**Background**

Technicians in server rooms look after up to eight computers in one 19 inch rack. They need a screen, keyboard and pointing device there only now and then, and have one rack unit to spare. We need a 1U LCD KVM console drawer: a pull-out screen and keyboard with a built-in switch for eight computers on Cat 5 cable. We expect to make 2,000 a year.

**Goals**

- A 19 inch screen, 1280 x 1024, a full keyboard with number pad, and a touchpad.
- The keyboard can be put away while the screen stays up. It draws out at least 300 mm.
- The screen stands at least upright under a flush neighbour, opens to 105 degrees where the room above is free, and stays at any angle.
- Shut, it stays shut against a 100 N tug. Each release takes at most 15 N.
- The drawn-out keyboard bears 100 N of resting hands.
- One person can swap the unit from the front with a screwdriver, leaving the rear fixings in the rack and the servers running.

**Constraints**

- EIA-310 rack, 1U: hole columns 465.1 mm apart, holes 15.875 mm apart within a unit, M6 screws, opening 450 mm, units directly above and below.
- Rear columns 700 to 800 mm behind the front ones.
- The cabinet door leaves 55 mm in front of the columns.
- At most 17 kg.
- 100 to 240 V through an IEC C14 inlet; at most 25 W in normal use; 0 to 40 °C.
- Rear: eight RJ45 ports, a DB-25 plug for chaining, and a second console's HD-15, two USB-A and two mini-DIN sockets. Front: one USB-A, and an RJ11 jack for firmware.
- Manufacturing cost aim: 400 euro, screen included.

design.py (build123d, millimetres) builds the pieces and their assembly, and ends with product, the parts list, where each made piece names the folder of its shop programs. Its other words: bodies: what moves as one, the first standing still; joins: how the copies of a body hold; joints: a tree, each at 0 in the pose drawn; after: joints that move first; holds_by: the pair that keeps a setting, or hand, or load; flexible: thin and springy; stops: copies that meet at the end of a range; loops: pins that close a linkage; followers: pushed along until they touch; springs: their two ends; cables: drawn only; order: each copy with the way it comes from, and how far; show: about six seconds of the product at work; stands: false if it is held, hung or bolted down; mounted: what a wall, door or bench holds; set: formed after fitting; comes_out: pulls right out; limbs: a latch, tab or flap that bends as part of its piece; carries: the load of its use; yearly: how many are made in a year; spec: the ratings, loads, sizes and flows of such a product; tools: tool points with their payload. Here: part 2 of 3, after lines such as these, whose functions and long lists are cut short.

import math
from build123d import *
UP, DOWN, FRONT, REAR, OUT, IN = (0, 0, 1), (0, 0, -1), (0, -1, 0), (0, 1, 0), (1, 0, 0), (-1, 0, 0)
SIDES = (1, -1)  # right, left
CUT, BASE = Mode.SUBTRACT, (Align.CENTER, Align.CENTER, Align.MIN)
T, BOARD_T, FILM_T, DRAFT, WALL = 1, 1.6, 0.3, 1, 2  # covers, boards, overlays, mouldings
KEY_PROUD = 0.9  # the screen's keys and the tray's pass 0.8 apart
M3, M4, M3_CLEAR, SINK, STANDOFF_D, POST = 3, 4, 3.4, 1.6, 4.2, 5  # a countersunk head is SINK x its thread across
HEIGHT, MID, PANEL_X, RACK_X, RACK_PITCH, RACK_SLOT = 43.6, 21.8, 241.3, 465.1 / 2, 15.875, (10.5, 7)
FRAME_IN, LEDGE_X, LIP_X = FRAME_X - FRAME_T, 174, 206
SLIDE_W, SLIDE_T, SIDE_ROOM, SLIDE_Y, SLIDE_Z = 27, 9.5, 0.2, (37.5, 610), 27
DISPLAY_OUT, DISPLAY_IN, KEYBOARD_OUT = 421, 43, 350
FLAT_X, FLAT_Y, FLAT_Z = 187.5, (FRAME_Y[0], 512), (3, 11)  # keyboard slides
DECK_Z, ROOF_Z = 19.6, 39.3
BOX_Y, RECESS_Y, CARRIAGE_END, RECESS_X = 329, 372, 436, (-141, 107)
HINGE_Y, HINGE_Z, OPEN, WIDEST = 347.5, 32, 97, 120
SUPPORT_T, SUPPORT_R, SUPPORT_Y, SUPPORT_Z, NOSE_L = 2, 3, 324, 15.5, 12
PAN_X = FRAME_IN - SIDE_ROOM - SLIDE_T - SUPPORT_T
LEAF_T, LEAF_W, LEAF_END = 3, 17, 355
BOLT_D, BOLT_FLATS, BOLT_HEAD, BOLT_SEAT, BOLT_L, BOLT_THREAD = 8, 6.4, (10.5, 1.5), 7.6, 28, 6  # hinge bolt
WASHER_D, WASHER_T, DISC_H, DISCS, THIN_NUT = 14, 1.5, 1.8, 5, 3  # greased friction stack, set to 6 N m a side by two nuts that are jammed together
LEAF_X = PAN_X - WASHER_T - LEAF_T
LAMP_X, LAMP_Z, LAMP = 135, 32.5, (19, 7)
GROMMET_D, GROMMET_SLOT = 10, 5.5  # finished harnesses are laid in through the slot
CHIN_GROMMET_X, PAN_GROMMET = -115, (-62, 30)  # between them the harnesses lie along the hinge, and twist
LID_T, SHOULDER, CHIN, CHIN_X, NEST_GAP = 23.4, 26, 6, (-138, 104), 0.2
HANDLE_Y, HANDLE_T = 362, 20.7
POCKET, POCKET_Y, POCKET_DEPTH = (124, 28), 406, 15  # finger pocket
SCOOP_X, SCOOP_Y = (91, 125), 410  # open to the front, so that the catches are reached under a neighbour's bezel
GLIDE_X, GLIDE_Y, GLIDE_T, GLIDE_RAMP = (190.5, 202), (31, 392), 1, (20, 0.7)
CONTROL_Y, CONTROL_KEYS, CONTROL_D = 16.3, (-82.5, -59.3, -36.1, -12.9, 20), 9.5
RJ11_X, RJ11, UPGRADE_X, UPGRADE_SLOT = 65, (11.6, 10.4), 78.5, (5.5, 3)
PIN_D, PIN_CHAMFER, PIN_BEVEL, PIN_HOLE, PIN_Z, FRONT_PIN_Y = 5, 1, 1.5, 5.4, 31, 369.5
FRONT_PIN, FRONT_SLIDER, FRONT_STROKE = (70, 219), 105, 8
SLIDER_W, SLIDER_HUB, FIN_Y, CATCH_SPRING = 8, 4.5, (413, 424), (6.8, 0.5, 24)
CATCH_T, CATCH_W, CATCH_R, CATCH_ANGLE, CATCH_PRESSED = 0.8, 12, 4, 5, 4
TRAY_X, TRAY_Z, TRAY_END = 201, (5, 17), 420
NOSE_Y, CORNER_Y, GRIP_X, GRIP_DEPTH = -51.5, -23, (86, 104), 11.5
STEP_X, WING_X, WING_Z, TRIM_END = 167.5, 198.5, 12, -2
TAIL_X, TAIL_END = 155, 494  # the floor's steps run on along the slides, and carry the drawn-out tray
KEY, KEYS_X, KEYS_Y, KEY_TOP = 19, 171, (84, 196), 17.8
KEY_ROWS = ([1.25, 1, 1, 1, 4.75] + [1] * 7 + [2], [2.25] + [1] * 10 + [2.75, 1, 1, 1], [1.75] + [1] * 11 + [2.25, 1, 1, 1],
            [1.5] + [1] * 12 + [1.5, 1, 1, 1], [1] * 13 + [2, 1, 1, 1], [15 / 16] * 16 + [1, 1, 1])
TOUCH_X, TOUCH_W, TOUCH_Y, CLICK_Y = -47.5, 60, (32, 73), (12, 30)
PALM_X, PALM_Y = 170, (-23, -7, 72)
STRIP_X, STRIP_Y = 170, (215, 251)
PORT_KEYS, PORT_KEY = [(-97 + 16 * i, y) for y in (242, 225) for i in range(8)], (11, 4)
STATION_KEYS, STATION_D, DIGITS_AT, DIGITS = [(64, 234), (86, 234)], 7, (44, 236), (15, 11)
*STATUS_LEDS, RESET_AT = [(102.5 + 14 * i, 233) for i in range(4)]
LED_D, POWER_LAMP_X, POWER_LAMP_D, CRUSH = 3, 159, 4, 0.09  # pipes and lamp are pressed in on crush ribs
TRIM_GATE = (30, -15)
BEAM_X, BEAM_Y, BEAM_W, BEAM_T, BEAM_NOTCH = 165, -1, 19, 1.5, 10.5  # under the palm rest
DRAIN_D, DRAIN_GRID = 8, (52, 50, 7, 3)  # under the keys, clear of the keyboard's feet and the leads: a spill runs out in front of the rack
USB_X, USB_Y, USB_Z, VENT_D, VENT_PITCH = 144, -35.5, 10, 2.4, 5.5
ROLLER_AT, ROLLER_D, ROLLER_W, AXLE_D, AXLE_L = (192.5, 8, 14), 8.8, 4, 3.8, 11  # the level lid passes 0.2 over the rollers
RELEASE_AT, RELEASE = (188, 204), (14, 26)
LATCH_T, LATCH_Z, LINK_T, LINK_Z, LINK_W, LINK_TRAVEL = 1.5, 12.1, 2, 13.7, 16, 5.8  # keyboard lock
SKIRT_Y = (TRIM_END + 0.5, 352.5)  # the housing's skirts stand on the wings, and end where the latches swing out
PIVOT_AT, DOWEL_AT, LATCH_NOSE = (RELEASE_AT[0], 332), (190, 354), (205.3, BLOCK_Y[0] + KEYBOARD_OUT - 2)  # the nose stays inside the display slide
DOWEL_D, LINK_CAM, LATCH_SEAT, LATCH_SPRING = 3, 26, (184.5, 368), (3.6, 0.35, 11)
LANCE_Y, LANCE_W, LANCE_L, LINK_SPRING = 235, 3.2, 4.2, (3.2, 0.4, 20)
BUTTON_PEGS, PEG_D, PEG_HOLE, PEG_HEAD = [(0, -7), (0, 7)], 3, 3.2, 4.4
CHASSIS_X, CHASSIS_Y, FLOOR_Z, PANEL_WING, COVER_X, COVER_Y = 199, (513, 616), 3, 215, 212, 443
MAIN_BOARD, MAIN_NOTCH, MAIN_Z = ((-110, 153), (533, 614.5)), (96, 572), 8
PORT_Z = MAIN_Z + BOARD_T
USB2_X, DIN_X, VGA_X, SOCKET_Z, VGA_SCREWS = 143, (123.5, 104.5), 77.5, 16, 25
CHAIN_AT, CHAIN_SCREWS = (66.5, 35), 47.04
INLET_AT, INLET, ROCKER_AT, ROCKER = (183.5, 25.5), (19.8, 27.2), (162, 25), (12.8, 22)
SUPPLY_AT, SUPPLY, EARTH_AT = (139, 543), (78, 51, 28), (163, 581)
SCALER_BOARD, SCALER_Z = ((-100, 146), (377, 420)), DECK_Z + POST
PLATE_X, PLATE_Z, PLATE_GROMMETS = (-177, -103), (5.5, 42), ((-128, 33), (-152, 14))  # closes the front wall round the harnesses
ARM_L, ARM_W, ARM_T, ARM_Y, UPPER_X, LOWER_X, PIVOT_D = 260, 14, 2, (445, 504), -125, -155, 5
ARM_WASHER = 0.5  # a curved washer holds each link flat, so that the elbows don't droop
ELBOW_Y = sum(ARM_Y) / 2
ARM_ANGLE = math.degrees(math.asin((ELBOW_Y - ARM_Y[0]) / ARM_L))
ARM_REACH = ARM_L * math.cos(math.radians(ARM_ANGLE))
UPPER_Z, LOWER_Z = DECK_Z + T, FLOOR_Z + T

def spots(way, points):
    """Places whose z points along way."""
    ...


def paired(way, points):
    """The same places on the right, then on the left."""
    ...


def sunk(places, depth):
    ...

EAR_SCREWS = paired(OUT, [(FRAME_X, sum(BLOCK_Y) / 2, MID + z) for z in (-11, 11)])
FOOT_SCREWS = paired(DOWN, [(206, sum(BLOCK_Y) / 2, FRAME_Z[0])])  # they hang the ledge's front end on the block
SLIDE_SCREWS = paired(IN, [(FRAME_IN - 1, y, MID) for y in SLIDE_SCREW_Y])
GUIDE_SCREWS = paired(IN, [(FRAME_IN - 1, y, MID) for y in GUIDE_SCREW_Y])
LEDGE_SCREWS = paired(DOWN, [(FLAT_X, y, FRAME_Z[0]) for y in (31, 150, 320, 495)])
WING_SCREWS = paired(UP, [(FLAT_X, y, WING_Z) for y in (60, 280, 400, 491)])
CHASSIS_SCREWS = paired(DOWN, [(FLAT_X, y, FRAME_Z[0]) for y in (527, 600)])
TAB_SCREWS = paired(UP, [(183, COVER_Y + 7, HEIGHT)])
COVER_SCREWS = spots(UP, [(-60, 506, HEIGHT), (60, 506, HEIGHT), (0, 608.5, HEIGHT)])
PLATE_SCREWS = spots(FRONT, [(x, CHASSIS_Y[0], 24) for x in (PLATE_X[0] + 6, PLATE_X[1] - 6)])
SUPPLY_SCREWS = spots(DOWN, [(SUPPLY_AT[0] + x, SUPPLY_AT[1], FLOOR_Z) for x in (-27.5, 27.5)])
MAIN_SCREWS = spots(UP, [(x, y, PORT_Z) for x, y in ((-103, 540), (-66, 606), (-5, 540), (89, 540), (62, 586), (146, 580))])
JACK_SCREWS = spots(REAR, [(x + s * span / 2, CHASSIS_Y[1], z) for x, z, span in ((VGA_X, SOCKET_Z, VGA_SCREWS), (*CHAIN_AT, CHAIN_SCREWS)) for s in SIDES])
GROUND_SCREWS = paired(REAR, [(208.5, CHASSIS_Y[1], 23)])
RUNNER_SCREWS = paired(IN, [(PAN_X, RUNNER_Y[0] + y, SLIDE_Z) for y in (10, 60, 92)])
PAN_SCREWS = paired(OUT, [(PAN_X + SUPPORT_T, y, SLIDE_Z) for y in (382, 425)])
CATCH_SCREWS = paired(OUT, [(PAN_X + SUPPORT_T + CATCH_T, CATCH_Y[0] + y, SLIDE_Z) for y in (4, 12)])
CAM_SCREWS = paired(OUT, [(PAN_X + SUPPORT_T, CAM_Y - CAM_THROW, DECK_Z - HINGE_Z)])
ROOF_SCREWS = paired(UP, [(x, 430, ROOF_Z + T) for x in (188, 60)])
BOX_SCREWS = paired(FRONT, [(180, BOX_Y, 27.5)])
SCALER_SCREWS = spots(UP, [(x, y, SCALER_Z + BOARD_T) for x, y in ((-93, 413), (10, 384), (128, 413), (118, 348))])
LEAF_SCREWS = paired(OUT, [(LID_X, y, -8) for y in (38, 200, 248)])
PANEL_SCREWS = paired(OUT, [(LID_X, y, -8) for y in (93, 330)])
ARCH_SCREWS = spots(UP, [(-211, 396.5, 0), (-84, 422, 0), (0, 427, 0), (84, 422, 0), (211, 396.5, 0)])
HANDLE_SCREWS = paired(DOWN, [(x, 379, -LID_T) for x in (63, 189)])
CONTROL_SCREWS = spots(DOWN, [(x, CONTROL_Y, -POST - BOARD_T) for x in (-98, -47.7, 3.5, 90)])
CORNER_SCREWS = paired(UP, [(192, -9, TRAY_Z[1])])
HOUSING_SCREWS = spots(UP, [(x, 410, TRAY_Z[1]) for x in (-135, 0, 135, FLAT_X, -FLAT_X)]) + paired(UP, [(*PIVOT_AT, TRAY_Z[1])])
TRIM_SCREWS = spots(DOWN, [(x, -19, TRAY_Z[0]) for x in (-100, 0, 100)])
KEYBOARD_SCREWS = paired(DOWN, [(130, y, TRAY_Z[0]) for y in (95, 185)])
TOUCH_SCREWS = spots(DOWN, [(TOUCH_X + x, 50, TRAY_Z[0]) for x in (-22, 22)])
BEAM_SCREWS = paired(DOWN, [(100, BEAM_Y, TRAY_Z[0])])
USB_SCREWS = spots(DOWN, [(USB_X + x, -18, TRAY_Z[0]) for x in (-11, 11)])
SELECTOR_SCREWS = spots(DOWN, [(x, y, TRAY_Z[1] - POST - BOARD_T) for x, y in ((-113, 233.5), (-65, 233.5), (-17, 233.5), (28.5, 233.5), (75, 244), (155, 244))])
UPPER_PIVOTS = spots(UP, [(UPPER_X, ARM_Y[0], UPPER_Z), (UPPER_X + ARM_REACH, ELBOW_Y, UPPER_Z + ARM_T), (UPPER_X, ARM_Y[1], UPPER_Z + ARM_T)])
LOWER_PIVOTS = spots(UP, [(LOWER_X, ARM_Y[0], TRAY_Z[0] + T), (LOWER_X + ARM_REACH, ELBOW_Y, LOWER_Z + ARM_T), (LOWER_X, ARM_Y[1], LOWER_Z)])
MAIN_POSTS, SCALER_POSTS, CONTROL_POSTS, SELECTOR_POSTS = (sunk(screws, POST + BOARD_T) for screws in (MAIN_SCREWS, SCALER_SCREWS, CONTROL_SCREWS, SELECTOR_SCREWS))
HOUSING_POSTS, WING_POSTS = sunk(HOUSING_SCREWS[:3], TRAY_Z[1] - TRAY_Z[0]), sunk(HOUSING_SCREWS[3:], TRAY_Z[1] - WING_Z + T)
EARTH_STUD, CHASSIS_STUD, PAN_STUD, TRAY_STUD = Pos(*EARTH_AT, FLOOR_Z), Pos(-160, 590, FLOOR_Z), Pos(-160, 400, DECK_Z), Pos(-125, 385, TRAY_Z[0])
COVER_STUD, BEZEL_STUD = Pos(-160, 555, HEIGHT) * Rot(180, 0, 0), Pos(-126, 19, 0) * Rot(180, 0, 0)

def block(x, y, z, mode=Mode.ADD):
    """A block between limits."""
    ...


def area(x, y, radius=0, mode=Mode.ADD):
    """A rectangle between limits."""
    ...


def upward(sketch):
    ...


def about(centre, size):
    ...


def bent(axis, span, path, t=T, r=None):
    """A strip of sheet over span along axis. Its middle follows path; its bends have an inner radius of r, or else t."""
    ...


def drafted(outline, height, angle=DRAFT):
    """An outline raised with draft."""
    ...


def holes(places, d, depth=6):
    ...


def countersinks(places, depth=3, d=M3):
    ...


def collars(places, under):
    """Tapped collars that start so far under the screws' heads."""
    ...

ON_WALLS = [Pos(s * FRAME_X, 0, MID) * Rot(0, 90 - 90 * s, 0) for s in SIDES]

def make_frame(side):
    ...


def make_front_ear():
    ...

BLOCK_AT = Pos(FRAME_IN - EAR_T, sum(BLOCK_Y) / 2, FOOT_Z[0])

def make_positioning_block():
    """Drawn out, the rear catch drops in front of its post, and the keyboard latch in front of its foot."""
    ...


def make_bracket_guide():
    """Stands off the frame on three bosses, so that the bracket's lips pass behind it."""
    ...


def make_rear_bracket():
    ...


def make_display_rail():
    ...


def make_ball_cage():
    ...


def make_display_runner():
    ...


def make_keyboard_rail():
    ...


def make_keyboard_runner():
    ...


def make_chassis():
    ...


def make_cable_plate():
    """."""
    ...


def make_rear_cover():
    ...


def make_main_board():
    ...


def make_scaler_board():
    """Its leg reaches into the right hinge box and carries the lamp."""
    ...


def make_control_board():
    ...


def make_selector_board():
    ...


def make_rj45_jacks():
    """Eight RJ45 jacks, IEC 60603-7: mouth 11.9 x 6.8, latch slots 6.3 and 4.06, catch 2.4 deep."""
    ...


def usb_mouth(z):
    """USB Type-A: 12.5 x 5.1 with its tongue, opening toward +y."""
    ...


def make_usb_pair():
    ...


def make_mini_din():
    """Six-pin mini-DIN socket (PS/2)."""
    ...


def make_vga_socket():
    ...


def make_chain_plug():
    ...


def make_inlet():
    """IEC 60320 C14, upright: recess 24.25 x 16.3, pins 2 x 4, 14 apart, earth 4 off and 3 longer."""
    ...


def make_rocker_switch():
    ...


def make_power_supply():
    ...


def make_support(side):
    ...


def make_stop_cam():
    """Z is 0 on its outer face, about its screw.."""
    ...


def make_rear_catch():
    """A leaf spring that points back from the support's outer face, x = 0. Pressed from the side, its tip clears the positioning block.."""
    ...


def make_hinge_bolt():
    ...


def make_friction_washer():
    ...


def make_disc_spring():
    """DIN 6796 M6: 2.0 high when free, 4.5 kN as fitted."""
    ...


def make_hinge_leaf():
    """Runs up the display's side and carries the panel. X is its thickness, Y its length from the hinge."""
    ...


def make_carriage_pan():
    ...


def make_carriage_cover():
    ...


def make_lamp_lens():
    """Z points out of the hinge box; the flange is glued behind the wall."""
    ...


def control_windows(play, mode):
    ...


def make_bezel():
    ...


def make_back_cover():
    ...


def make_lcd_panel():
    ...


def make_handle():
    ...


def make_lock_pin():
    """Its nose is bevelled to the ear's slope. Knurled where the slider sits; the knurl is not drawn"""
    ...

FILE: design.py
def make_catch_slider():
    """Pressed on the lock pin, which lies along Z; X runs toward the fin, Y up. It lies on the bezel, and its neck passes under the scoop's floor."""
    floor, (fin0, fin1), end, hub = DECK_Z + T - PIN_Z + 0.2, [y - FRONT_PIN_Y for y in FIN_Y], SCOOP_Y - WALL - 1 - FRONT_PIN_Y, SLIDER_HUB
    neck, top = floor + HANDLE_T - POCKET_DEPTH - WALL - 0.5, floor + HANDLE_T - 1.5
    with BuildPart() as slider:
        with BuildSketch():
            Polygon((-hub, floor), (fin1, floor), (fin1, top), (fin0, top), (fin0, neck), (end, neck), (end, 0), (hub, hub), (-hub, hub), align=None)
        extrude(amount=SLIDER_W, taper=0.6)
        with BuildSketch():
            Polygon((WALL - hub, floor + WALL), (end - WALL, floor + WALL), (end - WALL, 0.3 - WALL), (hub, hub - WALL), (hub, -hub), (WALL - hub, -hub), align=None)
            area((fin0 + WALL, fin1 - WALL), (floor + WALL, top - WALL), 1)
        extrude(amount=SLIDER_W - WALL, taper=DRAFT, mode=CUT)
        Hole(PIN_D / 2 - 0.05)
    return slider.part


def make_spring(outer, wire, length):
    with BuildPart() as spring:
        Cylinder(outer / 2, length, align=BASE)
        Hole(outer / 2 - wire)
    return spring.part


def make_glide_strip():
    with BuildPart() as strip:
        with BuildSketch():
            area(about(0, GLIDE_X[1] - GLIDE_X[0]), GLIDE_Y, 1)
        extrude(amount=GLIDE_T)
        with BuildSketch(Plane.YZ):  # leads the roller on
            Polygon((GLIDE_Y[0], GLIDE_T - GLIDE_RAMP[1]), (GLIDE_Y[0] + GLIDE_RAMP[0], GLIDE_T), (GLIDE_Y[0], GLIDE_T), align=None)
        extrude(amount=GLIDE_RAMP[0], both=True, mode=CUT)
    return strip.part


def make_control_overlay():
    with BuildPart() as overlay:
        with BuildSketch():
            area((CHIN_X[0] + 0.5, CHIN_X[1] - 0.5), (CHIN + 1.5, SHOULDER), 0.5)
            control_windows(0.5, CUT)
        extrude(amount=FILM_T)
    return overlay.part


def keypad(x, y, keys, posts):
    """A silicone mat under the sheet, on a rim that stands on the board."""
    with BuildPart() as mat:
        with BuildSketch():
            area(x, y, 2)
        extrude(amount=POST - T)
        with BuildSketch():
            area((x[0] + 1.5, x[1] - 1.5), (y[0] + 1.5, y[1] - 1.5), 1)
        extrude(amount=POST - T - 1, mode=CUT)
        with Locations([(*at, 1.75) for at in keys]):
            Cylinder(1.25, 2, align=BASE)
        holes([Pos(p.position.X, p.position.Y) for p in posts], STANDOFF_D + 0.6)
    add(mat.part)


def make_control_keypad():
    keys = [(x, CONTROL_Y) for x in CONTROL_KEYS]
    with BuildPart() as pad:
        keypad((keys[0][0] - 9, keys[-1][0] + 9), about(CONTROL_Y, 15), keys, CONTROL_SCREWS[1:3])
        with Locations([(*at, POST - T) for at in keys]):
            Cylinder(CONTROL_D / 2, T + KEY_PROUD, align=BASE)
        fillet(pad.edges().group_by(Axis.Z)[-1], 0.8)
    return pad.part


def make_selector_keypad():
    with BuildPart() as pad:
        keypad((PORT_KEYS[0][0] - 9, STATION_KEYS[1][0] + 9), (STRIP_Y[0] + 1, STRIP_Y[1]), PORT_KEYS + STATION_KEYS, SELECTOR_SCREWS[1:5])
        block(about(DIGITS_AT[0], DIGITS[0] + 1), about(DIGITS_AT[1], DIGITS[1] + 1), (0, POST), CUT)
        with BuildSketch(Plane.XY.offset(POST - T)):
            with Locations(PORT_KEYS):
                SlotOverall(*PORT_KEY)
            with Locations(STATION_KEYS):
                Circle(STATION_D / 2)
        extrude(amount=T + KEY_PROUD)
    return pad.part


def make_upgrade_jack():
    """RJ11 jack, sunk through the board: mouth 9.85 x 6.8."""
    with BuildPart() as jack:
        block(about(0, RJ11[0]), about(0, RJ11[1]), (-10, POST + FILM_T))
        block(about(0, RJ11[0]), (0, RJ11[1] / 2 + 5), (0, 1))
        block(about(0, 9.85), (-2.6, 4.2), (-6, 6), CUT)
        block(about(0, 4.06), (-4.4, 0), (-6, 6), CUT)
    return jack.part


def make_upgrade_switch():
    with BuildPart() as switch:
        Box(8.5, 3.5, 2.6, align=BASE)
        block((-2, -0.4), (-0.8, 0.8), (0, POST + 0.8))
    return switch.part


def make_grommet():
    with BuildPart() as grommet:
        with Locations((0, 0, -T - 1.2)):
            Cylinder(GROMMET_D / 2 + 1.5, T + 2.4, align=BASE)
        with Locations((0, 0, -T)):
            Cylinder(GROMMET_D, T, align=BASE, mode=CUT)
            Cylinder(GROMMET_D / 2, T, align=BASE)
        Hole(3.5)
    return grommet.part


def tray_front(inset, grip, end, mode=Mode.ADD):
    """The tray's bowed front, set back in the middle for the grip."""
    def bow(x, back):
        return x, NOSE_Y + (CORNER_Y - NOSE_Y) * (x / TRAY_X) ** 2 + back
    x, (near, far) = TRAY_X - inset, GRIP_X
    with BuildSketch() as front:
        with BuildLine():
            Polyline(bow(-x, inset), (-x, end), (x, end), bow(x, inset))
            for s in SIDES:
                ThreePointArc(bow(s * x, inset), bow(s * 150, inset), bow(s * far, inset))
                Line(bow(s * far, inset), bow(s * near, GRIP_DEPTH + grip))
            ThreePointArc(bow(-near, GRIP_DEPTH + grip), bow(0, GRIP_DEPTH + grip), bow(near, GRIP_DEPTH + grip))
        make_face()
    add(upward(front.sketch), mode=mode)


def trim_room():
    with BuildSketch() as outline:
        tray_front(WALL, WALL + 3, 20)
    return drafted(outline.sketch, TRAY_Z[1] - TRAY_Z[0] - T - WALL)

def make_front_trim():
    z0, height = TRAY_Z[0], TRAY_Z[1] - TRAY_Z[0] - T
    vents = [s * (110 + VENT_PITCH * i) for s in SIDES for i in range(16)]
    with BuildPart() as trim:
        with BuildSketch(mode=Mode.PRIVATE) as outline:
            tray_front(0, 0, TRIM_END)
        add(drafted(outline.sketch, height))
        add(trim_room(), mode=CUT)
        block(about(0, 2 * 180), (-12, 0), (height - WALL, height), CUT)
        with BuildSketch(Plane.XY.offset(WALL)):  # finger groove
            area(about(0, 2 * GRIP_X[1]), (NOSE_Y, CORNER_Y))
            tray_front(0, 3, 0, CUT)
        extrude(amount=height - 2 * WALL, mode=CUT)
        with BuildSketch(Plane.XY.offset(T)):  # bosses
            with Locations([(p.position.X, p.position.Y) for p in TRIM_SCREWS]):
                Circle(3)
        extrude(amount=height - T - 1, taper=-DRAFT)
        with Locations([(p.position.X, p.position.Y, WING_Z - z0) for p in CORNER_SCREWS]):
            Cylinder(4, 3, align=BASE)
        holes([Pos(0, 0, -z0) * p for p in sunk(TRIM_SCREWS, 2)], 2.3, 8)
        holes([Pos(0, 0, -z0) * p for p in CORNER_SCREWS], 4.5)
        with BuildSketch(Plane.XZ.offset(-CORNER_Y - 2.5)):
            with Locations([(x, USB_Z - z0 + z) for x in vents if not -11 < x - USB_X < 19 for z in (-2.1, 2.1)]):
                Circle(VENT_D / 2)
            with Locations((POWER_LAMP_X, USB_Z - z0)):
                Circle(POWER_LAMP_D / 2)
            area(about(USB_X, 15), about(USB_Z - z0, 6.8), 1)
        extrude(amount=30, mode=CUT)
    return trim.part


def make_front_usb():
    with BuildPart() as socket:
        block(about(0, 14.2), (-22, 0), about(0, 6.4))
        block(about(0, 29), (-21.5, -13.5), (TRAY_Z[0] + T - USB_Z, 3.2))
        usb_mouth(0)
        holes([Pos(s * 11, USB_Y - USB_SCREWS[0].position.Y, 0) for s in SIDES], M3)
    return socket.part


def touch_window(play, mode=Mode.ADD):
    """The touchpad and its bowed buttons."""
    x0, x1 = about(TOUCH_X, TOUCH_W + 2 * play)
    with BuildSketch() as window:
        with BuildLine():
            Polyline((x0, CLICK_Y[0] + 6 - play), (x0, TOUCH_Y[1] + play), (x1, TOUCH_Y[1] + play), (x1, CLICK_Y[0] + 6 - play))
            ThreePointArc((x1, CLICK_Y[0] + 6 - play), (TOUCH_X, CLICK_Y[0] - play), (x0, CLICK_Y[0] + 6 - play))
        make_face()
    add(upward(window.sketch), mode=mode)

def selector_windows(play):
    with Locations(PORT_KEYS):
        SlotOverall(PORT_KEY[0] + 2 * play, PORT_KEY[1] + 2 * play, mode=CUT)
    with Locations(STATION_KEYS):
        Circle(STATION_D / 2 + play, mode=CUT)
    with Locations(*STATUS_LEDS, RESET_AT):
        Circle(LED_D / 2, mode=CUT)
    area(about(DIGITS_AT[0], DIGITS[0] + 2 * play), about(DIGITS_AT[1], DIGITS[1] + 2 * play), mode=CUT)


def make_tray_housing():
    x, top = TRAY_X - T / 2, TRAY_Z[1]
    z = top - T / 2
    with BuildPart() as housing:
        with BuildSketch(Plane.XY.offset(top)):
            tray_front(0, 0, TRIM_END - 1.5)
            area(about(0, 2 * TRAY_X - 6), (TRIM_END - 2, TRAY_END - 3))
            area(about(0, 2 * KEYS_X + 1), (KEYS_Y[0] - 0.5, KEYS_Y[1] + 0.5), mode=CUT)
            touch_window(0.4, CUT)
            selector_windows(0.4)
            for s in SIDES:
                area(about(s * RELEASE_AT[0], RELEASE[0] + 0.6), (RELEASE_AT[1] - RELEASE[1] / 2 - LINK_TRAVEL - 0.5, RELEASE_AT[1] + RELEASE[1] / 2 + 0.5), mode=CUT)
                area(about(s * ROLLER_AT[0], ROLLER_W + 0.6), about(ROLLER_AT[1], ROLLER_D + 0.2), mode=CUT)
        extrude(amount=-T)
        for s in SIDES:
            bent("y", SKIRT_Y, [(s * (x - 4), z), (s * x, z), (s * x, WING_Z)])
        bent("x", (LOWER_X + 14, STEP_X - 2), [(TRAY_END - 9, z), (TRAY_END - T / 2, z), (TRAY_END - T / 2, TRAY_Z[0] + T + 0.2)])
        countersinks(CORNER_SCREWS + HOUSING_SCREWS)
        holes(SELECTOR_POSTS, STANDOFF_D, 2)
        holes([Pos(*TRIM_GATE, top)], 7, 2)  # room for the trim's gate scar, under the palm pad
    return housing.part


# Lances (root, width, turn of the opening from +y): seats of the link and latch springs, and a fork round each stub of the rollers
LANCES = [lance for s in SIDES for lance in (
    ((s * RELEASE_AT[0], LANCE_Y), LANCE_W, 180), ((s * LATCH_SEAT[0], LATCH_SEAT[1]), LANCE_W, -90 * s),
    *[((s * ROLLER_AT[0] + u * 4.6, ROLLER_AT[1] + v * (AXLE_D + 0.3 + T) / 2), 2.5, 90 - 90 * v) for u in SIDES for v in SIDES])]


def make_tray_bottom():
    """."""
    x, z, wing, rib, hook = STEP_X, TRAY_Z[0] + T / 2, WING_Z - T / 2, 390, CARRIAGE_END + DISPLAY_IN + 1
    with BuildPart() as bottom:
        bent("y", (-16, TAIL_END), [(-WING_X, wing), (z - wing - x, wing), (-x, z), (x, z), (x + wing - z, wing), (WING_X, wing)])
        block((-TAIL_X, TAIL_X), (TRAY_END, TAIL_END), about(z, T), CUT)
        block(about(0, 2 * STEP_X - 5), (CORNER_Y - 2, 0), about(z, T))
        block(about(LOWER_X, 16), (TRAY_END - 1, ARM_Y[0] + 7), about(z, T))
        block((LOWER_X + 12, TAIL_X - 12), (TRAY_END - 5, TRAY_END), about(z, T), CUT)
        bent("x", (LOWER_X + 14, TAIL_X - 14), [(TRAY_END - 12, z), (TRAY_END - 2, z), (TRAY_END - 2, TRAY_Z[1] - 2.5 * T)])
        for s in SIDES:
            block((s * FLAT_X, s * TRAY_X), SKIRT_Y, about(wing, T))
            # Linking plates: the keyboard takes the display along, and the locked display holds it in
            block((s * (WING_X - 3), s * WING_X), (rib - 2, TAIL_END), about(wing, T), CUT)
            bent("y", (rib, hook + 24), [(s * (FLAT_X - 8), wing), (s * (WING_X - T / 2), wing), (s * (WING_X - T / 2), DECK_Z + 8)])
            block((s * FLAT_X, s * WING_X), (rib, hook), (TRAY_Z[1] - T - 0.2, HEIGHT), CUT)
            block(about(s * ROLLER_AT[0], ROLLER_W + 0.6), about(ROLLER_AT[1], ROLLER_D + 0.6), about(wing, T), CUT)
        for at, w, turn in LANCES:
            with Locations(Pos(*at) * Rot(0, 0, turn)):
                block(about(0, w), (0, LANCE_L), about(wing, T), CUT)
                block(about(0, w), about(0, T), (WING_Z - T, wing + LANCE_L))
        holes(paired(UP, [(DOWEL_AT[0] - 1.5, DOWEL_AT[1], WING_Z)]), 7, 2)  # room for the dowels' lower ends
        holes([TRAY_STUD], M4, 2)
        with Locations((0, sum(KEYS_Y) / 2, TRAY_Z[0] + T)):
            with GridLocations(*DRAIN_GRID):
                Hole(DRAIN_D / 2, 2)
        holes(TRIM_SCREWS + KEYBOARD_SCREWS + TOUCH_SCREWS + USB_SCREWS + BEAM_SCREWS, M3_CLEAR, 2)
        holes(HOUSING_POSTS + WING_POSTS, STANDOFF_D, 2)
        countersinks(WING_SCREWS)
        collars(CORNER_SCREWS, TRAY_Z[1] - WING_Z + T)
        collars(LOWER_PIVOTS[:1], T)
    return bottom.part


def make_palm_beam():
    """A channel across the tray that carries the hands."""
    (y0, y1), z, top = about(BEAM_Y, BEAM_W - BEAM_T), TRAY_Z[0] + T + BEAM_T / 2, TRAY_Z[1] - T
    with BuildPart() as beam:
        bent("x", (-BEAM_X, BEAM_X), [(y0, top), (y0, z), (y1, z), (y1, top)], BEAM_T)
        for s in SIDES:
            block(about(s * USB_X, 6), about(BEAM_Y, BEAM_W), (BEAM_NOTCH, top), CUT)
        holes(BEAM_SCREWS, M3)
    return beam.part


def make_keyboard():
    """Low-profile keyboard module with number pad; Z is 0 on the tray's floor."""
    deck, top, feet = 8, KEY_TOP - TRAY_Z[0] - T, [Pos(p.position.X, p.position.Y) for p in KEYBOARD_SCREWS]
    with BuildPart() as keyboard:
        block(about(0, 2 * KEYS_X - 0.4), (KEYS_Y[0] - 4, KEYS_Y[1] + 4), (4, TRAY_Z[1] - TRAY_Z[0] - 2 * T))
        with Locations(feet):
            Cylinder(4, 5, align=BASE)
        block(about(0, 2 * KEYS_X), KEYS_Y, (deck, top), CUT)
        holes(feet, M3)
        with BuildSketch(Plane.XY.offset(deck)):
            add([Pos((sum(row[:i]) + w / 2) * KEY - KEYS_X, KEYS_Y[0] + j * KEY + depth / 2) * Face.make_rect(w * KEY - 1, depth - 1)
                 for j, row in enumerate(KEY_ROWS) for depth in [min(KEY, KEYS_Y[1] - KEYS_Y[0] - j * KEY)] for i, w in enumerate(row)])
        extrude(amount=top - deck, taper=22)
    return keyboard.part


def make_touchpad():
    height = TRAY_Z[1] - TRAY_Z[0] - 2 * T
    with BuildPart() as touchpad:
        block(about(TOUCH_X, TOUCH_W + 6), (CLICK_Y[0] - 3, TOUCH_Y[1] + 3), (0, height))
        block(about(TOUCH_X, TOUCH_W), TOUCH_Y, (0, height + 0.6))
        holes([Pos(p.position.X, p.position.Y) for p in TOUCH_SCREWS], M3)
    return touchpad.part


def make_touchpad_buttons():
    with BuildPart() as buttons:
        with BuildSketch():
            touch_window(0)
            area(about(TOUCH_X, 2 * TOUCH_W), (CLICK_Y[1], 2 * TOUCH_Y[1]), mode=CUT)
        extrude(amount=1.7)
        block(about(TOUCH_X, 0.8), CLICK_Y, (0.5, 2), CUT)
    return buttons.part


def make_digits():
    with BuildPart() as digits:
        Box(*DIGITS, POST + FILM_T, align=BASE)
    return digits.part


def make_palm_pad():
    middle, corner, end = PALM_Y
    with BuildPart() as pad:
        with BuildSketch():
            with BuildLine():
                Polyline((-PALM_X, corner), (-PALM_X, end), (PALM_X, end), (PALM_X, corner))
                ThreePointArc((PALM_X, corner), (0, middle), (-PALM_X, corner))
            make_face()
            touch_window(7, CUT)
        extrude(amount=FILM_T)
    return pad.part


def make_selector_overlay():
    with BuildPart() as overlay:
        with BuildSketch():
            area(about(0, 2 * STRIP_X), STRIP_Y, 1.5)
            selector_windows(0.5)
        extrude(amount=FILM_T)
    return overlay.part


def make_roller():
    with BuildPart() as roller:
        Cylinder(ROLLER_D / 2, ROLLER_W)
        Cylinder(AXLE_D / 2, AXLE_L)
    return roller.part


def make_release_button(staked=True):
    """Z is 0 on the link. Its two pegs are heat-staked under the link, and their heads slide on the tray's wing."""
    head = LINK_Z - LATCH_Z
    length = LINK_T + head if staked else (PEG_HOLE ** 2 * LINK_T + PEG_HEAD ** 2 * head) / PEG_D ** 2
    with BuildPart() as button:
        with BuildSketch():
            RectangleRounded(*RELEASE, 1.5)
        extrude(amount=1.7)
        with GridLocations(1, 3.5, 1, 7):
            Box(RELEASE[0] - 3, 1.4, 2.2, align=BASE)
        with Locations([(*at, -length) for at in BUTTON_PEGS]):
            Cylinder((PEG_HOLE if staked else PEG_D) / 2, length, align=BASE)
            if staked:
                Cylinder(PEG_HEAD / 2, head, align=BASE)
    return button.part


def make_lock_link():
    """Pulled forward, the slanted edge of its window swings the latch in."""
    seat, post, (x, y), r = LANCE_Y - RELEASE_AT[1], PIVOT_AT[1] - RELEASE_AT[1], [a - b for a, b in zip(DOWEL_AT, RELEASE_AT)], DOWEL_D / 2
    end = y + LINK_TRAVEL + r + 0.5
    with BuildPart() as link:
        with BuildSketch():
            area(about(0, LINK_W), (-RELEASE[1] / 2, end + 2.2), 2)
            area(about(0, LANCE_W + 0.5), (seat - T / 2 - 1, seat + T / 2 + LINK_SPRING[2]), mode=CUT)
            with Locations(BUTTON_PEGS):
                Circle(PEG_HOLE / 2, mode=CUT)
            with Locations((0, post + LINK_TRAVEL / 2)):  # the latch's post guides and stops it
                SlotOverall(LINK_TRAVEL + STANDOFF_D, STANDOFF_D + 0.4, rotation=90, mode=CUT)
            Polygon((x + r, y - 2), (x + r, y + 0.5), (x + r - (end - y - 0.5) * math.tan(math.radians(LINK_CAM)), end), (x - 5, end), (x - 5, y - 2), align=None, mode=CUT)
        extrude(amount=LINK_T)
    return link.part


def make_lock_latch():
    """Swings about its post, pushed out by its own spring."""
    (x, y), dowel, seat = ([a - b for a, b in zip(at, PIVOT_AT)] for at in (LATCH_NOSE, DOWEL_AT, LATCH_SEAT))
    with BuildPart() as latch:
        with BuildSketch() as outline:
            Polygon((-5, -5), (5, -5), (11, 12), (x - 5.5, y - 18), (x, y - 2), (x, y), (-2, y), (-2, y - 12), (-5, 12), align=None)
            fillet(outline.vertices(), 0.5)
            area((seat[0], seat[0] + T / 2 + LATCH_SPRING[2]), about(seat[1], LATCH_SPRING[0] + 1), mode=CUT)
            Circle(STANDOFF_D / 2 + 0.05, mode=CUT)
            with Locations(tuple(dowel)):
                Circle(DOWEL_D / 2 - 0.01, mode=CUT)
        extrude(amount=LATCH_T)
    return latch.part


def make_arm_link(tapped):
    """A link of a cable arm, with slots for cable ties.."""
    with BuildPart() as link:
        with BuildSketch():
            with Locations((ARM_L / 2, 0)):
                SlotCenterToCenter(ARM_L, ARM_W)
                with GridLocations(80, 1, 3, 1):
                    SlotOverall(8, 3, mode=CUT)
            Circle(PIVOT_D / 2 + 0.12, mode=CUT)
            with Locations((ARM_L, 0)):
                Circle(M3 / 2 if tapped else PIVOT_D / 2 + 0.12, mode=CUT)
        extrude(amount=ARM_T)
    return link.part


def make_screw(profile, recess):
    """A screw from its half section, with a cross recess from the top of its head."""
    with BuildPart() as screw:
        with BuildSketch(Plane.XZ):
            Polygon(*profile, align=None)
        revolve()
        if recess is not None:
            with Locations((0, 0, recess)):
                Box(2.4, 0.6, 2, mode=CUT)
                Box(0.6, 2.4, 2, mode=CUT)
    return screw.part


def make_flat_screw(length, d=M3):
    return make_screw([(0, 0), (0, -length), (d / 2, -length), (d / 2, (1 - SINK) * d / 2), (SINK * d / 2, 0)], 0)


def make_low_screw(length):
    return make_screw([(0, 0.8), (0, -length), (M3 / 2, -length), (M3 / 2, 0), (3, 0), (3, 0.8)], 0.8)


def make_pan_screw(length):
    return make_screw([(0, 2.4), (0, -length), (M3 / 2, -length), (M3 / 2, 0), (2.8, 0), (2.8, 1.1), (1.6, 2.4)], 2.4)


def make_tapping_screw():
    return make_screw([(0, 2.4), (0, -9.5), (0.3, -9.5), (1.45, -7.2), (1.45, 0), (2.75, 0), (2.75, 1.3), (1.8, 2.4)], 2.4)


def make_button_screw():
    return make_screw([(0, 2.2), (0, -6), (2, -6), (2, 0), (3.8, 0), (3.8, 0.4), (3.3, 1.1), (1.6, 2.2)], 2.2)


def make_shoulder_screw():
    h = ARM_T + ARM_WASHER
    return make_screw([(0, h + 1.5), (0, -2), (M3 / 2, -2), (M3 / 2, 0), (PIVOT_D / 2, 0), (PIVOT_D / 2, h), (4, h), (4, h + 1.5)], h + 1.5)


def make_hexagon(flats, height, bore=0, shank=0):
    with BuildPart() as hexagon:
        with BuildSketch():
            RegularPolygon(flats / 2, 6, major_radius=False)
        extrude(amount=height)
        if shank:
            with Locations((0, 0, -shank)):
                Cylinder(M3 / 2, shank, align=BASE)
            holes([Pos(0, 0, height)], 2.6, height - 1)
        else:
            Hole(bore / 2)
    return hexagon.part


def make_lock_nut():
    with BuildPart() as nut:
        add(make_hexagon(10, 5.2, BOLT_THREAD))
        add(make_ring(9, BOLT_THREAD, 7))
    return nut.part


def make_ring(outer, bore, height):
    with BuildPart() as ring:
        Cylinder(outer / 2, height, align=BASE)
        if bore:
            Hole(bore / 2)
    return ring.part


def make_earth_lug():
    with BuildPart() as lug:
        add(make_ring(8, 4.3, 0.8))
        block((3, 7), (-1.8, 1.8), (0, 0.8))
        block((6, 14), (-1.8, 1.8), (0, 3.4))
    return lug.part


LID = Pos(0, HINGE_Y, HINGE_Z) * Rot(180 - OPEN, 0, 0) * Pos(0, 0, HINGE_Z - DECK_Z)
TRAY_FLOOR, REAR_FACE = TRAY_Z[0] + T, CHASSIS_Y[1]
BOLTS = [Plane((s * (PAN_X + SUPPORT_T), HINGE_Y, HINGE_Z), REAR, (s, 0, 0)).location for s in SIDES]
STACK = SUPPORT_T + 2 * WASHER_T + LEAF_T
LINK_FLIPS, LATCH_FLIPS = ([Rot(0, 0, 0), Pos(0, 0, t) * Rot(0, 180, 0)] for t in (LINK_T, LATCH_T))
STUDS = {"Chassis-1": (CHASSIS_STUD, (-90, 0, 180)), "Rear cover-1": (COVER_STUD, (-90,)), "Carriage pan-1": (PAN_STUD, (60, 0)),
         "Bezel-1": (LID * BEZEL_STUD, (-90,)), "Tray bottom-1": (TRAY_STUD, (120,))}  # each with the turns of its lugs
EARTH_LUGS = [EARTH_STUD * Pos(0, 0, T + 0.5 + 4 * i) * Rot(0, 0, -30 * i) for i in (0, 1)]  # the inlet's wire has a nut of its own
BOND_LUGS = [at * Pos(0, 0, T + 0.5 + 0.8 * i) * Rot(0, 0, turn) for at, turns in STUDS.values() for i, turn in enumerate(turns)]
BOND_NUTS = [at * Pos(0, 0, T + 0.5 + 0.8 * len(turns)) for at, turns in STUDS.values()]
ALL_STUDS = [EARTH_STUD, *(at for at, _ in STUDS.values())]
GROMMETS = spots(FRONT, [(PAN_GROMMET[0], RECESS_Y, PAN_GROMMET[1])]) + [LID * Pos(CHIN_GROMMET_X, CHIN, DECK_Z - HINGE_Z) * Rot(90, 0, 0)]
GROMMETS += spots(FRONT, [(x, CHASSIS_Y[0] + T, z) for x, z in PLATE_GROMMETS])
CAMS = [LID * Plane(p.position, REAR, (s, 0, 0)).location for s, p in zip(SIDES, CAM_SCREWS)]
POWER_LAMP_Y = (-34, -23)
ON_EDGE = [Pos(s * FRAME_IN, 0, SLIDE_Z) * Rot(0, -90 * s, 0) for s in SIDES]
ON_LEDGE = [Pos(s * FLAT_X, 0, FLAT_Z[0]) for s in SIDES]

if __name__ == "__main__":
    ear, stop, guide, bracket = make_front_ear(), make_positioning_block(), make_bracket_guide(), make_rear_bracket()

    display_rail, display_runner, keyboard_rail, keyboard_runner = make_display_rail(), make_display_runner(), make_keyboard_rail(), make_keyboard_runner()
    bolt, washer, disc, nut, leaf = make_hinge_bolt(), make_friction_washer(), make_disc_spring(), make_lock_nut(), make_hinge_leaf()
    front_pin, slider, spring, catch, cam, cage = make_lock_pin(), make_catch_slider(), make_spring(*CATCH_SPRING), make_rear_catch(), make_stop_cam(), make_ball_cage()
    latch_spring, light_pipe, thin_nut = make_spring(*LATCH_SPRING), make_ring(LED_D + CRUSH, 0, 4), make_hexagon(10, THIN_NUT, BOLT_THREAD)
    stud, toothed, small_toothed = make_ring(M4, 0, 10), make_ring(8, 4.3, 0.5), make_ring(6, 3.2, 0.4)
    link, latch, button, link_spring, dowel = make_lock_link(), make_lock_latch(), make_release_button(), make_spring(*LINK_SPRING), make_ring(DOWEL_D, 0, 4)
    tapped_link, plain_link, pivot, curved = make_arm_link(True), make_arm_link(False), make_shoulder_screw(), make_ring(10, 5.3, ARM_WASHER)
    glide, roller, grommet, mini_din = make_glide_strip(), make_roller(), make_grommet(), make_mini_din()
    flat2_5, flat3, flat4, flat5, flat8 = map(make_flat_screw, (2.5, 3, 4, 5, 8))
    low3, low4, low5, cam_screw, ear_screw = *map(make_low_screw, (3, 4, 5)), make_flat_screw(6, M4), make_flat_screw(8, M4)
    pan5, tapping, m4, lug, earth_nut = make_pan_screw(5), make_tapping_screw(), make_button_screw(), make_earth_lug(), make_hexagon(7, 3.2, 4)

    post5, post11, jack_screw = *(make_ring(STANDOFF_D, M3, h) for h in (POST, 11)), make_hexagon(4.75, 4.8, shank=5)
    assembly = Compound(children=[
        make_frame(1),  # Right frame-1
        make_frame(-1),  # Left frame-1
        *[at * ear for at in ON_WALLS],  # Front ear
        *[at * stop for at in (BLOCK_AT, Pos(-2 * BLOCK_AT.position.X, 0) * BLOCK_AT * Rot(0, 0, 180))],  # Positioning block
        *[at * guide for at in ON_WALLS],  # Bracket guide
        *[at * bracket for at in ON_WALLS],  # Rear bracket
        *[at * display_rail for at in ON_EDGE],  # Display slide rail
        *[at * cage for at in ON_EDGE],  # Display slide cage
        *[at * display_runner for at in ON_EDGE],  # Display slide runner
        *[at * keyboard_rail for at in ON_LEDGE],  # Keyboard slide rail
        *[at * keyboard_runner for at in ON_LEDGE],  # Keyboard slide runner
        *[at * ear_screw for at in EAR_SCREWS],  # Ear screw
        *[at * low4 for at in FOOT_SCREWS],  # Foot screw
        *[at * flat3 for at in SLIDE_SCREWS],  # Slide screw
        *[at * flat4 for at in GUIDE_SCREWS],  # Guide screw
        *[at * low5 for at in LEDGE_SCREWS],  # Ledge screw
        *[at * small_toothed for at in CHASSIS_SCREWS],  # Bonding washer
        *[at * low5 for at in sunk(CHASSIS_SCREWS, -0.4)],  # Chassis screw
        make_chassis(),  # Chassis-1
        make_cable_plate(),  # Cable plate-1
        *[at * flat4 for at in PLATE_SCREWS],  # Plate screw
        make_rear_cover(),  # Rear cover-1
        *[at * flat2_5 for at in TAB_SCREWS],  # Tab screw
        *[at * flat4 for at in COVER_SCREWS],  # Cover screw
        Pos(0, 0, MAIN_Z) * make_main_board(),  # Main board-1
        *[at * post5 for at in MAIN_POSTS],  # Main standoff
        *[at * pan5 for at in MAIN_SCREWS],  # Main board screw
        Pos(0, REAR_FACE + 0.5, PORT_Z) * make_rj45_jacks(),  # Port jacks-1
        Pos(USB2_X, REAR_FACE + 0.5, PORT_Z) * make_usb_pair(),  # Console USB sockets-1
        Pos(DIN_X[0], REAR_FACE - T, PORT_Z) * mini_din,  # Mouse socket-1
        Pos(DIN_X[1], REAR_FACE - T, PORT_Z) * mini_din,  # Keyboard socket-1
        Pos(VGA_X, REAR_FACE - T, SOCKET_Z) * make_vga_socket(),  # Video socket-1
        Pos(CHAIN_AT[0], REAR_FACE - T, CHAIN_AT[1]) * make_chain_plug(),  # Chain plug-1
        *[at * jack_screw for at in JACK_SCREWS],  # Jack screw
        Pos(INLET_AT[0], REAR_FACE, INLET_AT[1]) * make_inlet(),  # Mains inlet-1
        Pos(ROCKER_AT[0], REAR_FACE, ROCKER_AT[1]) * make_rocker_switch(),  # Mains switch-1
        Pos(*SUPPLY_AT, FLOOR_Z + T) * make_power_supply(),  # Power supply-1
        *[at * flat4 for at in SUPPLY_SCREWS],  # Supply screw
        *[at * stud for at in ALL_STUDS],  # Earth stud
        *[at * toothed for at in sunk(ALL_STUDS, -T)],  # Toothed washer
        *[at * lug for at in EARTH_LUGS + BOND_LUGS],  # Earth lug
        *[at * earth_nut for at in sunk(EARTH_LUGS, -0.8) + BOND_NUTS],  # Earth nut
        GROUND_SCREWS[0] * pan5,  # Ground screw-1
        make_support(1),  # Right support-1
        make_support(-1),  # Left support-1
        *[at * m4 for at in RUNNER_SCREWS],  # Runner screw
        make_carriage_pan(),  # Carriage pan-1
        make_carriage_cover(),  # Carriage cover-1
        *[at * flat4 for at in PAN_SCREWS + ROOF_SCREWS + BOX_SCREWS],  # Carriage screw
        Pos(0, 0, SCALER_Z) * make_scaler_board(),  # Scaler board-1
        *[at * post5 for at in SCALER_POSTS],  # Scaler standoff
        *[at * pan5 for at in SCALER_SCREWS],  # Scaler screw
        Pos(LAMP_X, BOX_Y + T, LAMP_Z) * Rot(90, 0, 0) * make_lamp_lens(),  # Lamp lens-1
        *[at * grommet for at in GROMMETS],  # Grommet
        *[at * bolt for at in BOLTS],  # Hinge bolt
        *[at * Pos(0, 0, -depth) * washer for at in BOLTS for depth in (SUPPORT_T + WASHER_T, STACK)],  # Friction washer
        *[at * Pos(0, 0, -STACK - (i + i % 2) * DISC_H) * Rot(180 * (1 - i % 2), 0, 0) * disc for at in BOLTS for i in range(DISCS)],  # Disc spring
        *[at * Rot(180, 0, 0) * thin_nut for at in sunk(BOLTS, STACK + DISCS * DISC_H)],  # Hinge nut
        *[at * Rot(180, 0, 0) * nut for at in sunk(BOLTS, STACK + DISCS * DISC_H + THIN_NUT)],  # Hinge lock nut
        *[Pos(s * (PAN_X + SUPPORT_T), 0, SLIDE_Z) * Rot(0, 90 - 90 * s, 0) * catch for s in SIDES],  # Rear catch
        *[at * low3 for at in CATCH_SCREWS],  # Catch screw
        *[at * cam for at in CAMS],  # Stop cam
        *[at * cam_screw for at in CAMS],  # Cam screw
        *[LID * Pos(x, 0, DECK_Z - HINGE_Z) * leaf for x in (LEAF_X, -LEAF_X - LEAF_T)],  # Hinge leaf
        LID * make_bezel(),  # Bezel-1
        LID * make_back_cover(),  # Back cover-1
        LID * make_lcd_panel(),  # LCD panel-1
        *[LID * at * flat5 for at in LEAF_SCREWS],  # Leaf screw
        *[LID * at * flat8 for at in PANEL_SCREWS],  # Panel screw
        LID * Pos(0, 0, -T) * Rot(0, 180, 0) * make_handle(),  # Handle-1
        *[LID * at * flat8 for at in ARCH_SCREWS],  # Arch screw
        *[LID * at * flat8 for at in HANDLE_SCREWS],  # Handle screw
        *[LID * at * front_pin for at in paired(OUT, [(FRONT_PIN[0], FRONT_PIN_Y, DECK_Z - PIN_Z)])],  # Front lock pin
        *[LID * Plane((s * FRONT_SLIDER + SLIDER_W / 2, FRONT_PIN_Y, DECK_Z - PIN_Z), REAR, IN).location * slider for s in SIDES],  # Catch slider
        *[LID * at * spring for at in paired(IN, [(FRONT_SLIDER - SLIDER_W / 2, FRONT_PIN_Y, DECK_Z - PIN_Z)])],  # Catch spring
        *[LID * Pos(s * sum(GLIDE_X) / 2, 0, 0) * glide for s in SIDES],  # Glide strip
        LID * make_control_overlay(),  # Control overlay-1
        LID * Pos(0, 0, -POST) * make_control_keypad(),  # Control keypad-1
        LID * Pos(0, 0, -POST - BOARD_T) * make_control_board(),  # Control board-1
        LID * Pos(RJ11_X, CONTROL_Y, -POST) * make_upgrade_jack(),  # Upgrade jack-1
        LID * Pos(UPGRADE_X, CONTROL_Y - 1, -POST) * make_upgrade_switch(),  # Upgrade switch-1
        *[LID * at * post5 for at in CONTROL_POSTS],  # Control standoff
        *[LID * at * pan5 for at in CONTROL_SCREWS],  # Control screw
        make_tray_bottom(),  # Tray bottom-1
        make_tray_housing(),  # Tray housing-1
        make_palm_beam(),  # Palm beam-1
        Pos(0, 0, TRAY_Z[0]) * make_front_trim(),  # Front trim-1
        *[at * flat4 for at in WING_SCREWS],  # Wing screw
        *[at * flat8 for at in CORNER_SCREWS],  # Corner screw
        *[at * flat4 for at in HOUSING_SCREWS],  # Housing screw
        *[at * post11 for at in HOUSING_POSTS],  # Housing standoff
        *[at * post5 for at in WING_POSTS],  # Wing standoff
        *[at * tapping for at in TRIM_SCREWS],  # Trim screw
        Pos(0, 0, TRAY_FLOOR) * make_keyboard(),  # Keyboard-1
        Pos(0, 0, TRAY_FLOOR) * make_touchpad(),  # Touchpad-1
        Pos(0, 0, TRAY_Z[1] - T) * make_touchpad_buttons(),  # Touchpad buttons-1
        Pos(USB_X, USB_Y, USB_Z) * Rot(0, 0, 180) * make_front_usb(),  # Front USB socket-1
        *[at * pan5 for at in KEYBOARD_SCREWS + TOUCH_SCREWS + USB_SCREWS + BEAM_SCREWS],  # Module screw
        Pos(0, 0, TRAY_Z[1]) * make_palm_pad(),  # Palm pad-1
        Pos(0, 0, TRAY_Z[1]) * make_selector_overlay(),  # Selector overlay-1
        Pos(0, 0, TRAY_Z[1] - POST) * make_selector_keypad(),  # Selector keypad-1
        Pos(0, 0, TRAY_Z[1] - POST - BOARD_T) * make_selector_board(),  # Selector board-1
        Pos(*DIGITS_AT, TRAY_Z[1] - POST) * make_digits(),  # Station display-1
        *[at * post5 for at in SELECTOR_POSTS],  # Selector standoff
        *[at * pan5 for at in SELECTOR_SCREWS],  # Selector screw
        *[Pos(*at, TRAY_Z[1] - 4) * light_pipe for at in STATUS_LEDS],  # Light pipe
        Pos(POWER_LAMP_X, POWER_LAMP_Y[1], USB_Z) * Rot(90, 0, 0) * make_ring(POWER_LAMP_D + CRUSH, 0, POWER_LAMP_Y[1] - POWER_LAMP_Y[0]),  # Power lamp-1
        *[at * roller for at in paired(OUT, [ROLLER_AT])],  # Roller
        *[Pos(s * RELEASE_AT[0], RELEASE_AT[1], LINK_Z + LINK_T) * button for s in SIDES],  # Release button
        *[Pos(s * RELEASE_AT[0], RELEASE_AT[1], LINK_Z) * flip * link for s, flip in zip(SIDES, LINK_FLIPS)],  # Lock link
        *[Pos(s * PIVOT_AT[0], PIVOT_AT[1], LATCH_Z) * flip * latch for s, flip in zip(SIDES, LATCH_FLIPS)],  # Lock latch
        *[at * dowel for at in paired(UP, [(*DOWEL_AT, LATCH_Z - 0.5)])],  # Latch dowel
        *[at * link_spring for at in paired(REAR, [(RELEASE_AT[0], LANCE_Y + T / 2, WING_Z + 2)])],  # Link spring
        *[at * latch_spring for at in paired(OUT, [(LATCH_SEAT[0] + T / 2, LATCH_SEAT[1], WING_Z + 2)])],  # Latch spring
        Pos(UPPER_X, ARM_Y[0], UPPER_Z) * Rot(0, 0, ARM_ANGLE) * tapped_link,  # Tapped arm link-1
        Pos(UPPER_X, ARM_Y[1], UPPER_Z + ARM_T) * Rot(0, 0, -ARM_ANGLE) * plain_link,  # Plain arm link-1
        Pos(LOWER_X, ARM_Y[1], LOWER_Z) * Rot(0, 0, -ARM_ANGLE) * tapped_link,  # Tapped arm link-2
        Pos(LOWER_X, ARM_Y[0], LOWER_Z + ARM_T) * Rot(0, 0, ARM_ANGLE) * plain_link,  # Plain arm link-2

        *[at * curved for at in sunk(UPPER_PIVOTS + LOWER_PIVOTS, -ARM_T)],  # Arm washer
        *[at * pivot for at in UPPER_PIVOTS + LOWER_PIVOTS],  # Arm pivot screw
    ])


def copies(name, *numbers):
    return [f"{name}-{n}" for n in numbers]


def run(name, last, first=1):
    return copies(name, *range(first, last + 1))


def one(*names):
    return [f"{name}-1" for name in names]


def made(name, material, finish):
    return {name: {"folder": name.lower().replace(" ", "_"), "material": material, "finish": finish}}


def bought(name, finish, material, grams, threads=(), d=M3, pitch=0.5):
    """threads: where each tapped hole begins and ends."""
    return {"bought": name, "finish": finish, "material": material, "grams": grams,
            "threads": [{"male": False, "d": d, "pitch": pitch, "from": list(a), "to": list(b)} for a, b in threads]}


def screw(name, length, head=0.9, pitch=0.5, finish="zinc steel", d=M3):
    return {"bought": name, "finish": finish, "material": "steel", "threads": [{"male": True, "d": d, "pitch": pitch, "from": [0, 0, -head], "to": [0, 0, -length]}]}


def flat(length, d=M3, pitch=0.5):
    return screw(f"countersunk screw M{d}x{length}, small head, cross recess, nylon patch", length, round((SINK - 1) * d / 2, 1), pitch, d=d)


def low(length):
    return screw(f"low-head screw M3x{length}, head 6 x 0.8, cross recess, nylon patch", length, 0)


def tapped(places, start, end):
    return [(a.position, b.position) for a, b in zip(sunk(places, start), sunk(places, end))]


def put(names, way=UP, travel=30):
    return {"put": names, "from": list(way), "travel": travel}


def in_lid(x, y, z):
    return list((LID * Pos(x, y, z)).position)


def wire(d, colour, *points):
    return {"d": d, "finish": f"{colour} rubber", "through": [[body, list(at), list(way)] for body, at, way in points]}


def terminal(number):
    """The supply's screw terminals: plus, minus, earth, neutral, live."""
    return SUPPLY_AT[0] + SUPPLY[0] / 2 - 6.5, SUPPLY_AT[1] + 9.5 * (number - 2), FLOOR_Z + T + 15

def earthing(stud, nut, lugs, way):
    """The steps that dress an earth stud."""
    return [put([name], way, 12) for name in (f"Toothed washer-{stud}", *copies("Earth lug", *lugs), f"Earth nut-{nut}")]


def lug_end(body, n, sense):
    """Where a wire leaves (1) or enters (-1) a bonding lug."""
    at = BOND_LUGS[n]
    return body, (at * Pos(14, 0, 1.7)).position, at.x_axis.direction * sense


def through(n, x):
    """A lead in a grommet of the cable plate."""
    return "frame", GROMMETS[n].position + Vector(x, 0), FRONT


def across_hinge(x, z):
    return [("carriage", GROMMETS[0].position + Vector(x, 0, z), FRONT), ("carriage", (PAN_GROMMET[0] - 18, HINGE_Y + 15 - x, 28.5 + z), IN),
            ("carriage", (CHIN_GROMMET_X + 16, HINGE_Y + 6 - x, 30 + z), IN), ("lid", in_lid(CHIN_GROMMET_X + x, CHIN, DECK_Z - HINGE_Z - z), LID_UP)]


def along_arm(rear, front, x, z):
    return [(rear, (x + 30, ARM_Y[1] - 3, z), OUT), (rear, (x + ARM_REACH - 15, ELBOW_Y + 12, z), OUT), (front, (x + ARM_REACH - 15, ELBOW_Y - 12, z), IN), (front, (x + 30, ARM_Y[0] + 3, z), IN)]


FRAME_STEEL = "structural steel S355"
STEEL, ZINC, SLATE, BLACK, SILVER = "steel DC01", "galvanised steel DX51D", "#4d5466 paint", "#1d1e22 paint", "#c9cacb plastic"
FACE, BACK, LID_UP = [tuple(Vector(in_lid(*way)) - Vector(in_lid(0, 0, 0))) for way in (UP, DOWN, REAR)]
HANDS = ((1, 1, "right"), (2, -1, "left"))
DISPLAY_SLIDE = "ball-bearing slide 27 x 9.5 x 572 with long cage and short inner member, 30 kg a pair"
KEYBOARD_SLIDE = "ball-bearing slide 27 x 8 x 495 for flat mounting, with hold-in detent 5 N, 15 kg a pair"
TOUCHPAD = "touchpad module with two buttons, PS/2, 5 V 0.05 W"
CATCHES_IN = {f"{hand} {end} catch": stroke for _, _, hand in HANDS for end, stroke in (("front", FRONT_STROKE), ("rear", CATCH_PRESSED))}
RELEASED = {f"{hand} release": LINK_TRAVEL for _, _, hand in HANDS}
ON_BOARD = one("Port jacks", "Console USB sockets", "Mouse socket", "Keyboard socket", "Video socket")
RAIL_Z, BOARD_Z, LUG_ENDS = FLAT_Z[1] - FLAT_Z[0], TRAY_Z[1] - POST, [(at * Pos(14, 0, 1.7)).position for at in EARTH_LUGS]

product = {
    "name": "1U dual-rail LCD KVM console drawer",
    "yearly": 2000,
    "pieces": {
        **made("Right frame", FRAME_STEEL, "#7d8587 paint"), **made("Left frame", FRAME_STEEL, "#7d8587 paint"), **made("Front ear", STEEL, BLACK),
        **made("Positioning block", "free-cutting steel 11SMnPb30", "zinc steel"), **made("Bracket guide", ZINC, "zinc steel"), **made("Rear bracket", STEEL, BLACK),
        **made("Chassis", ZINC, "zinc steel"), **made("Rear cover", ZINC, "#34363b paint"), **made("Cable plate", ZINC, "zinc steel"),
        **made("Right support", "steel C45", "blackened steel"), **made("Left support", "steel C45", "blackened steel"),
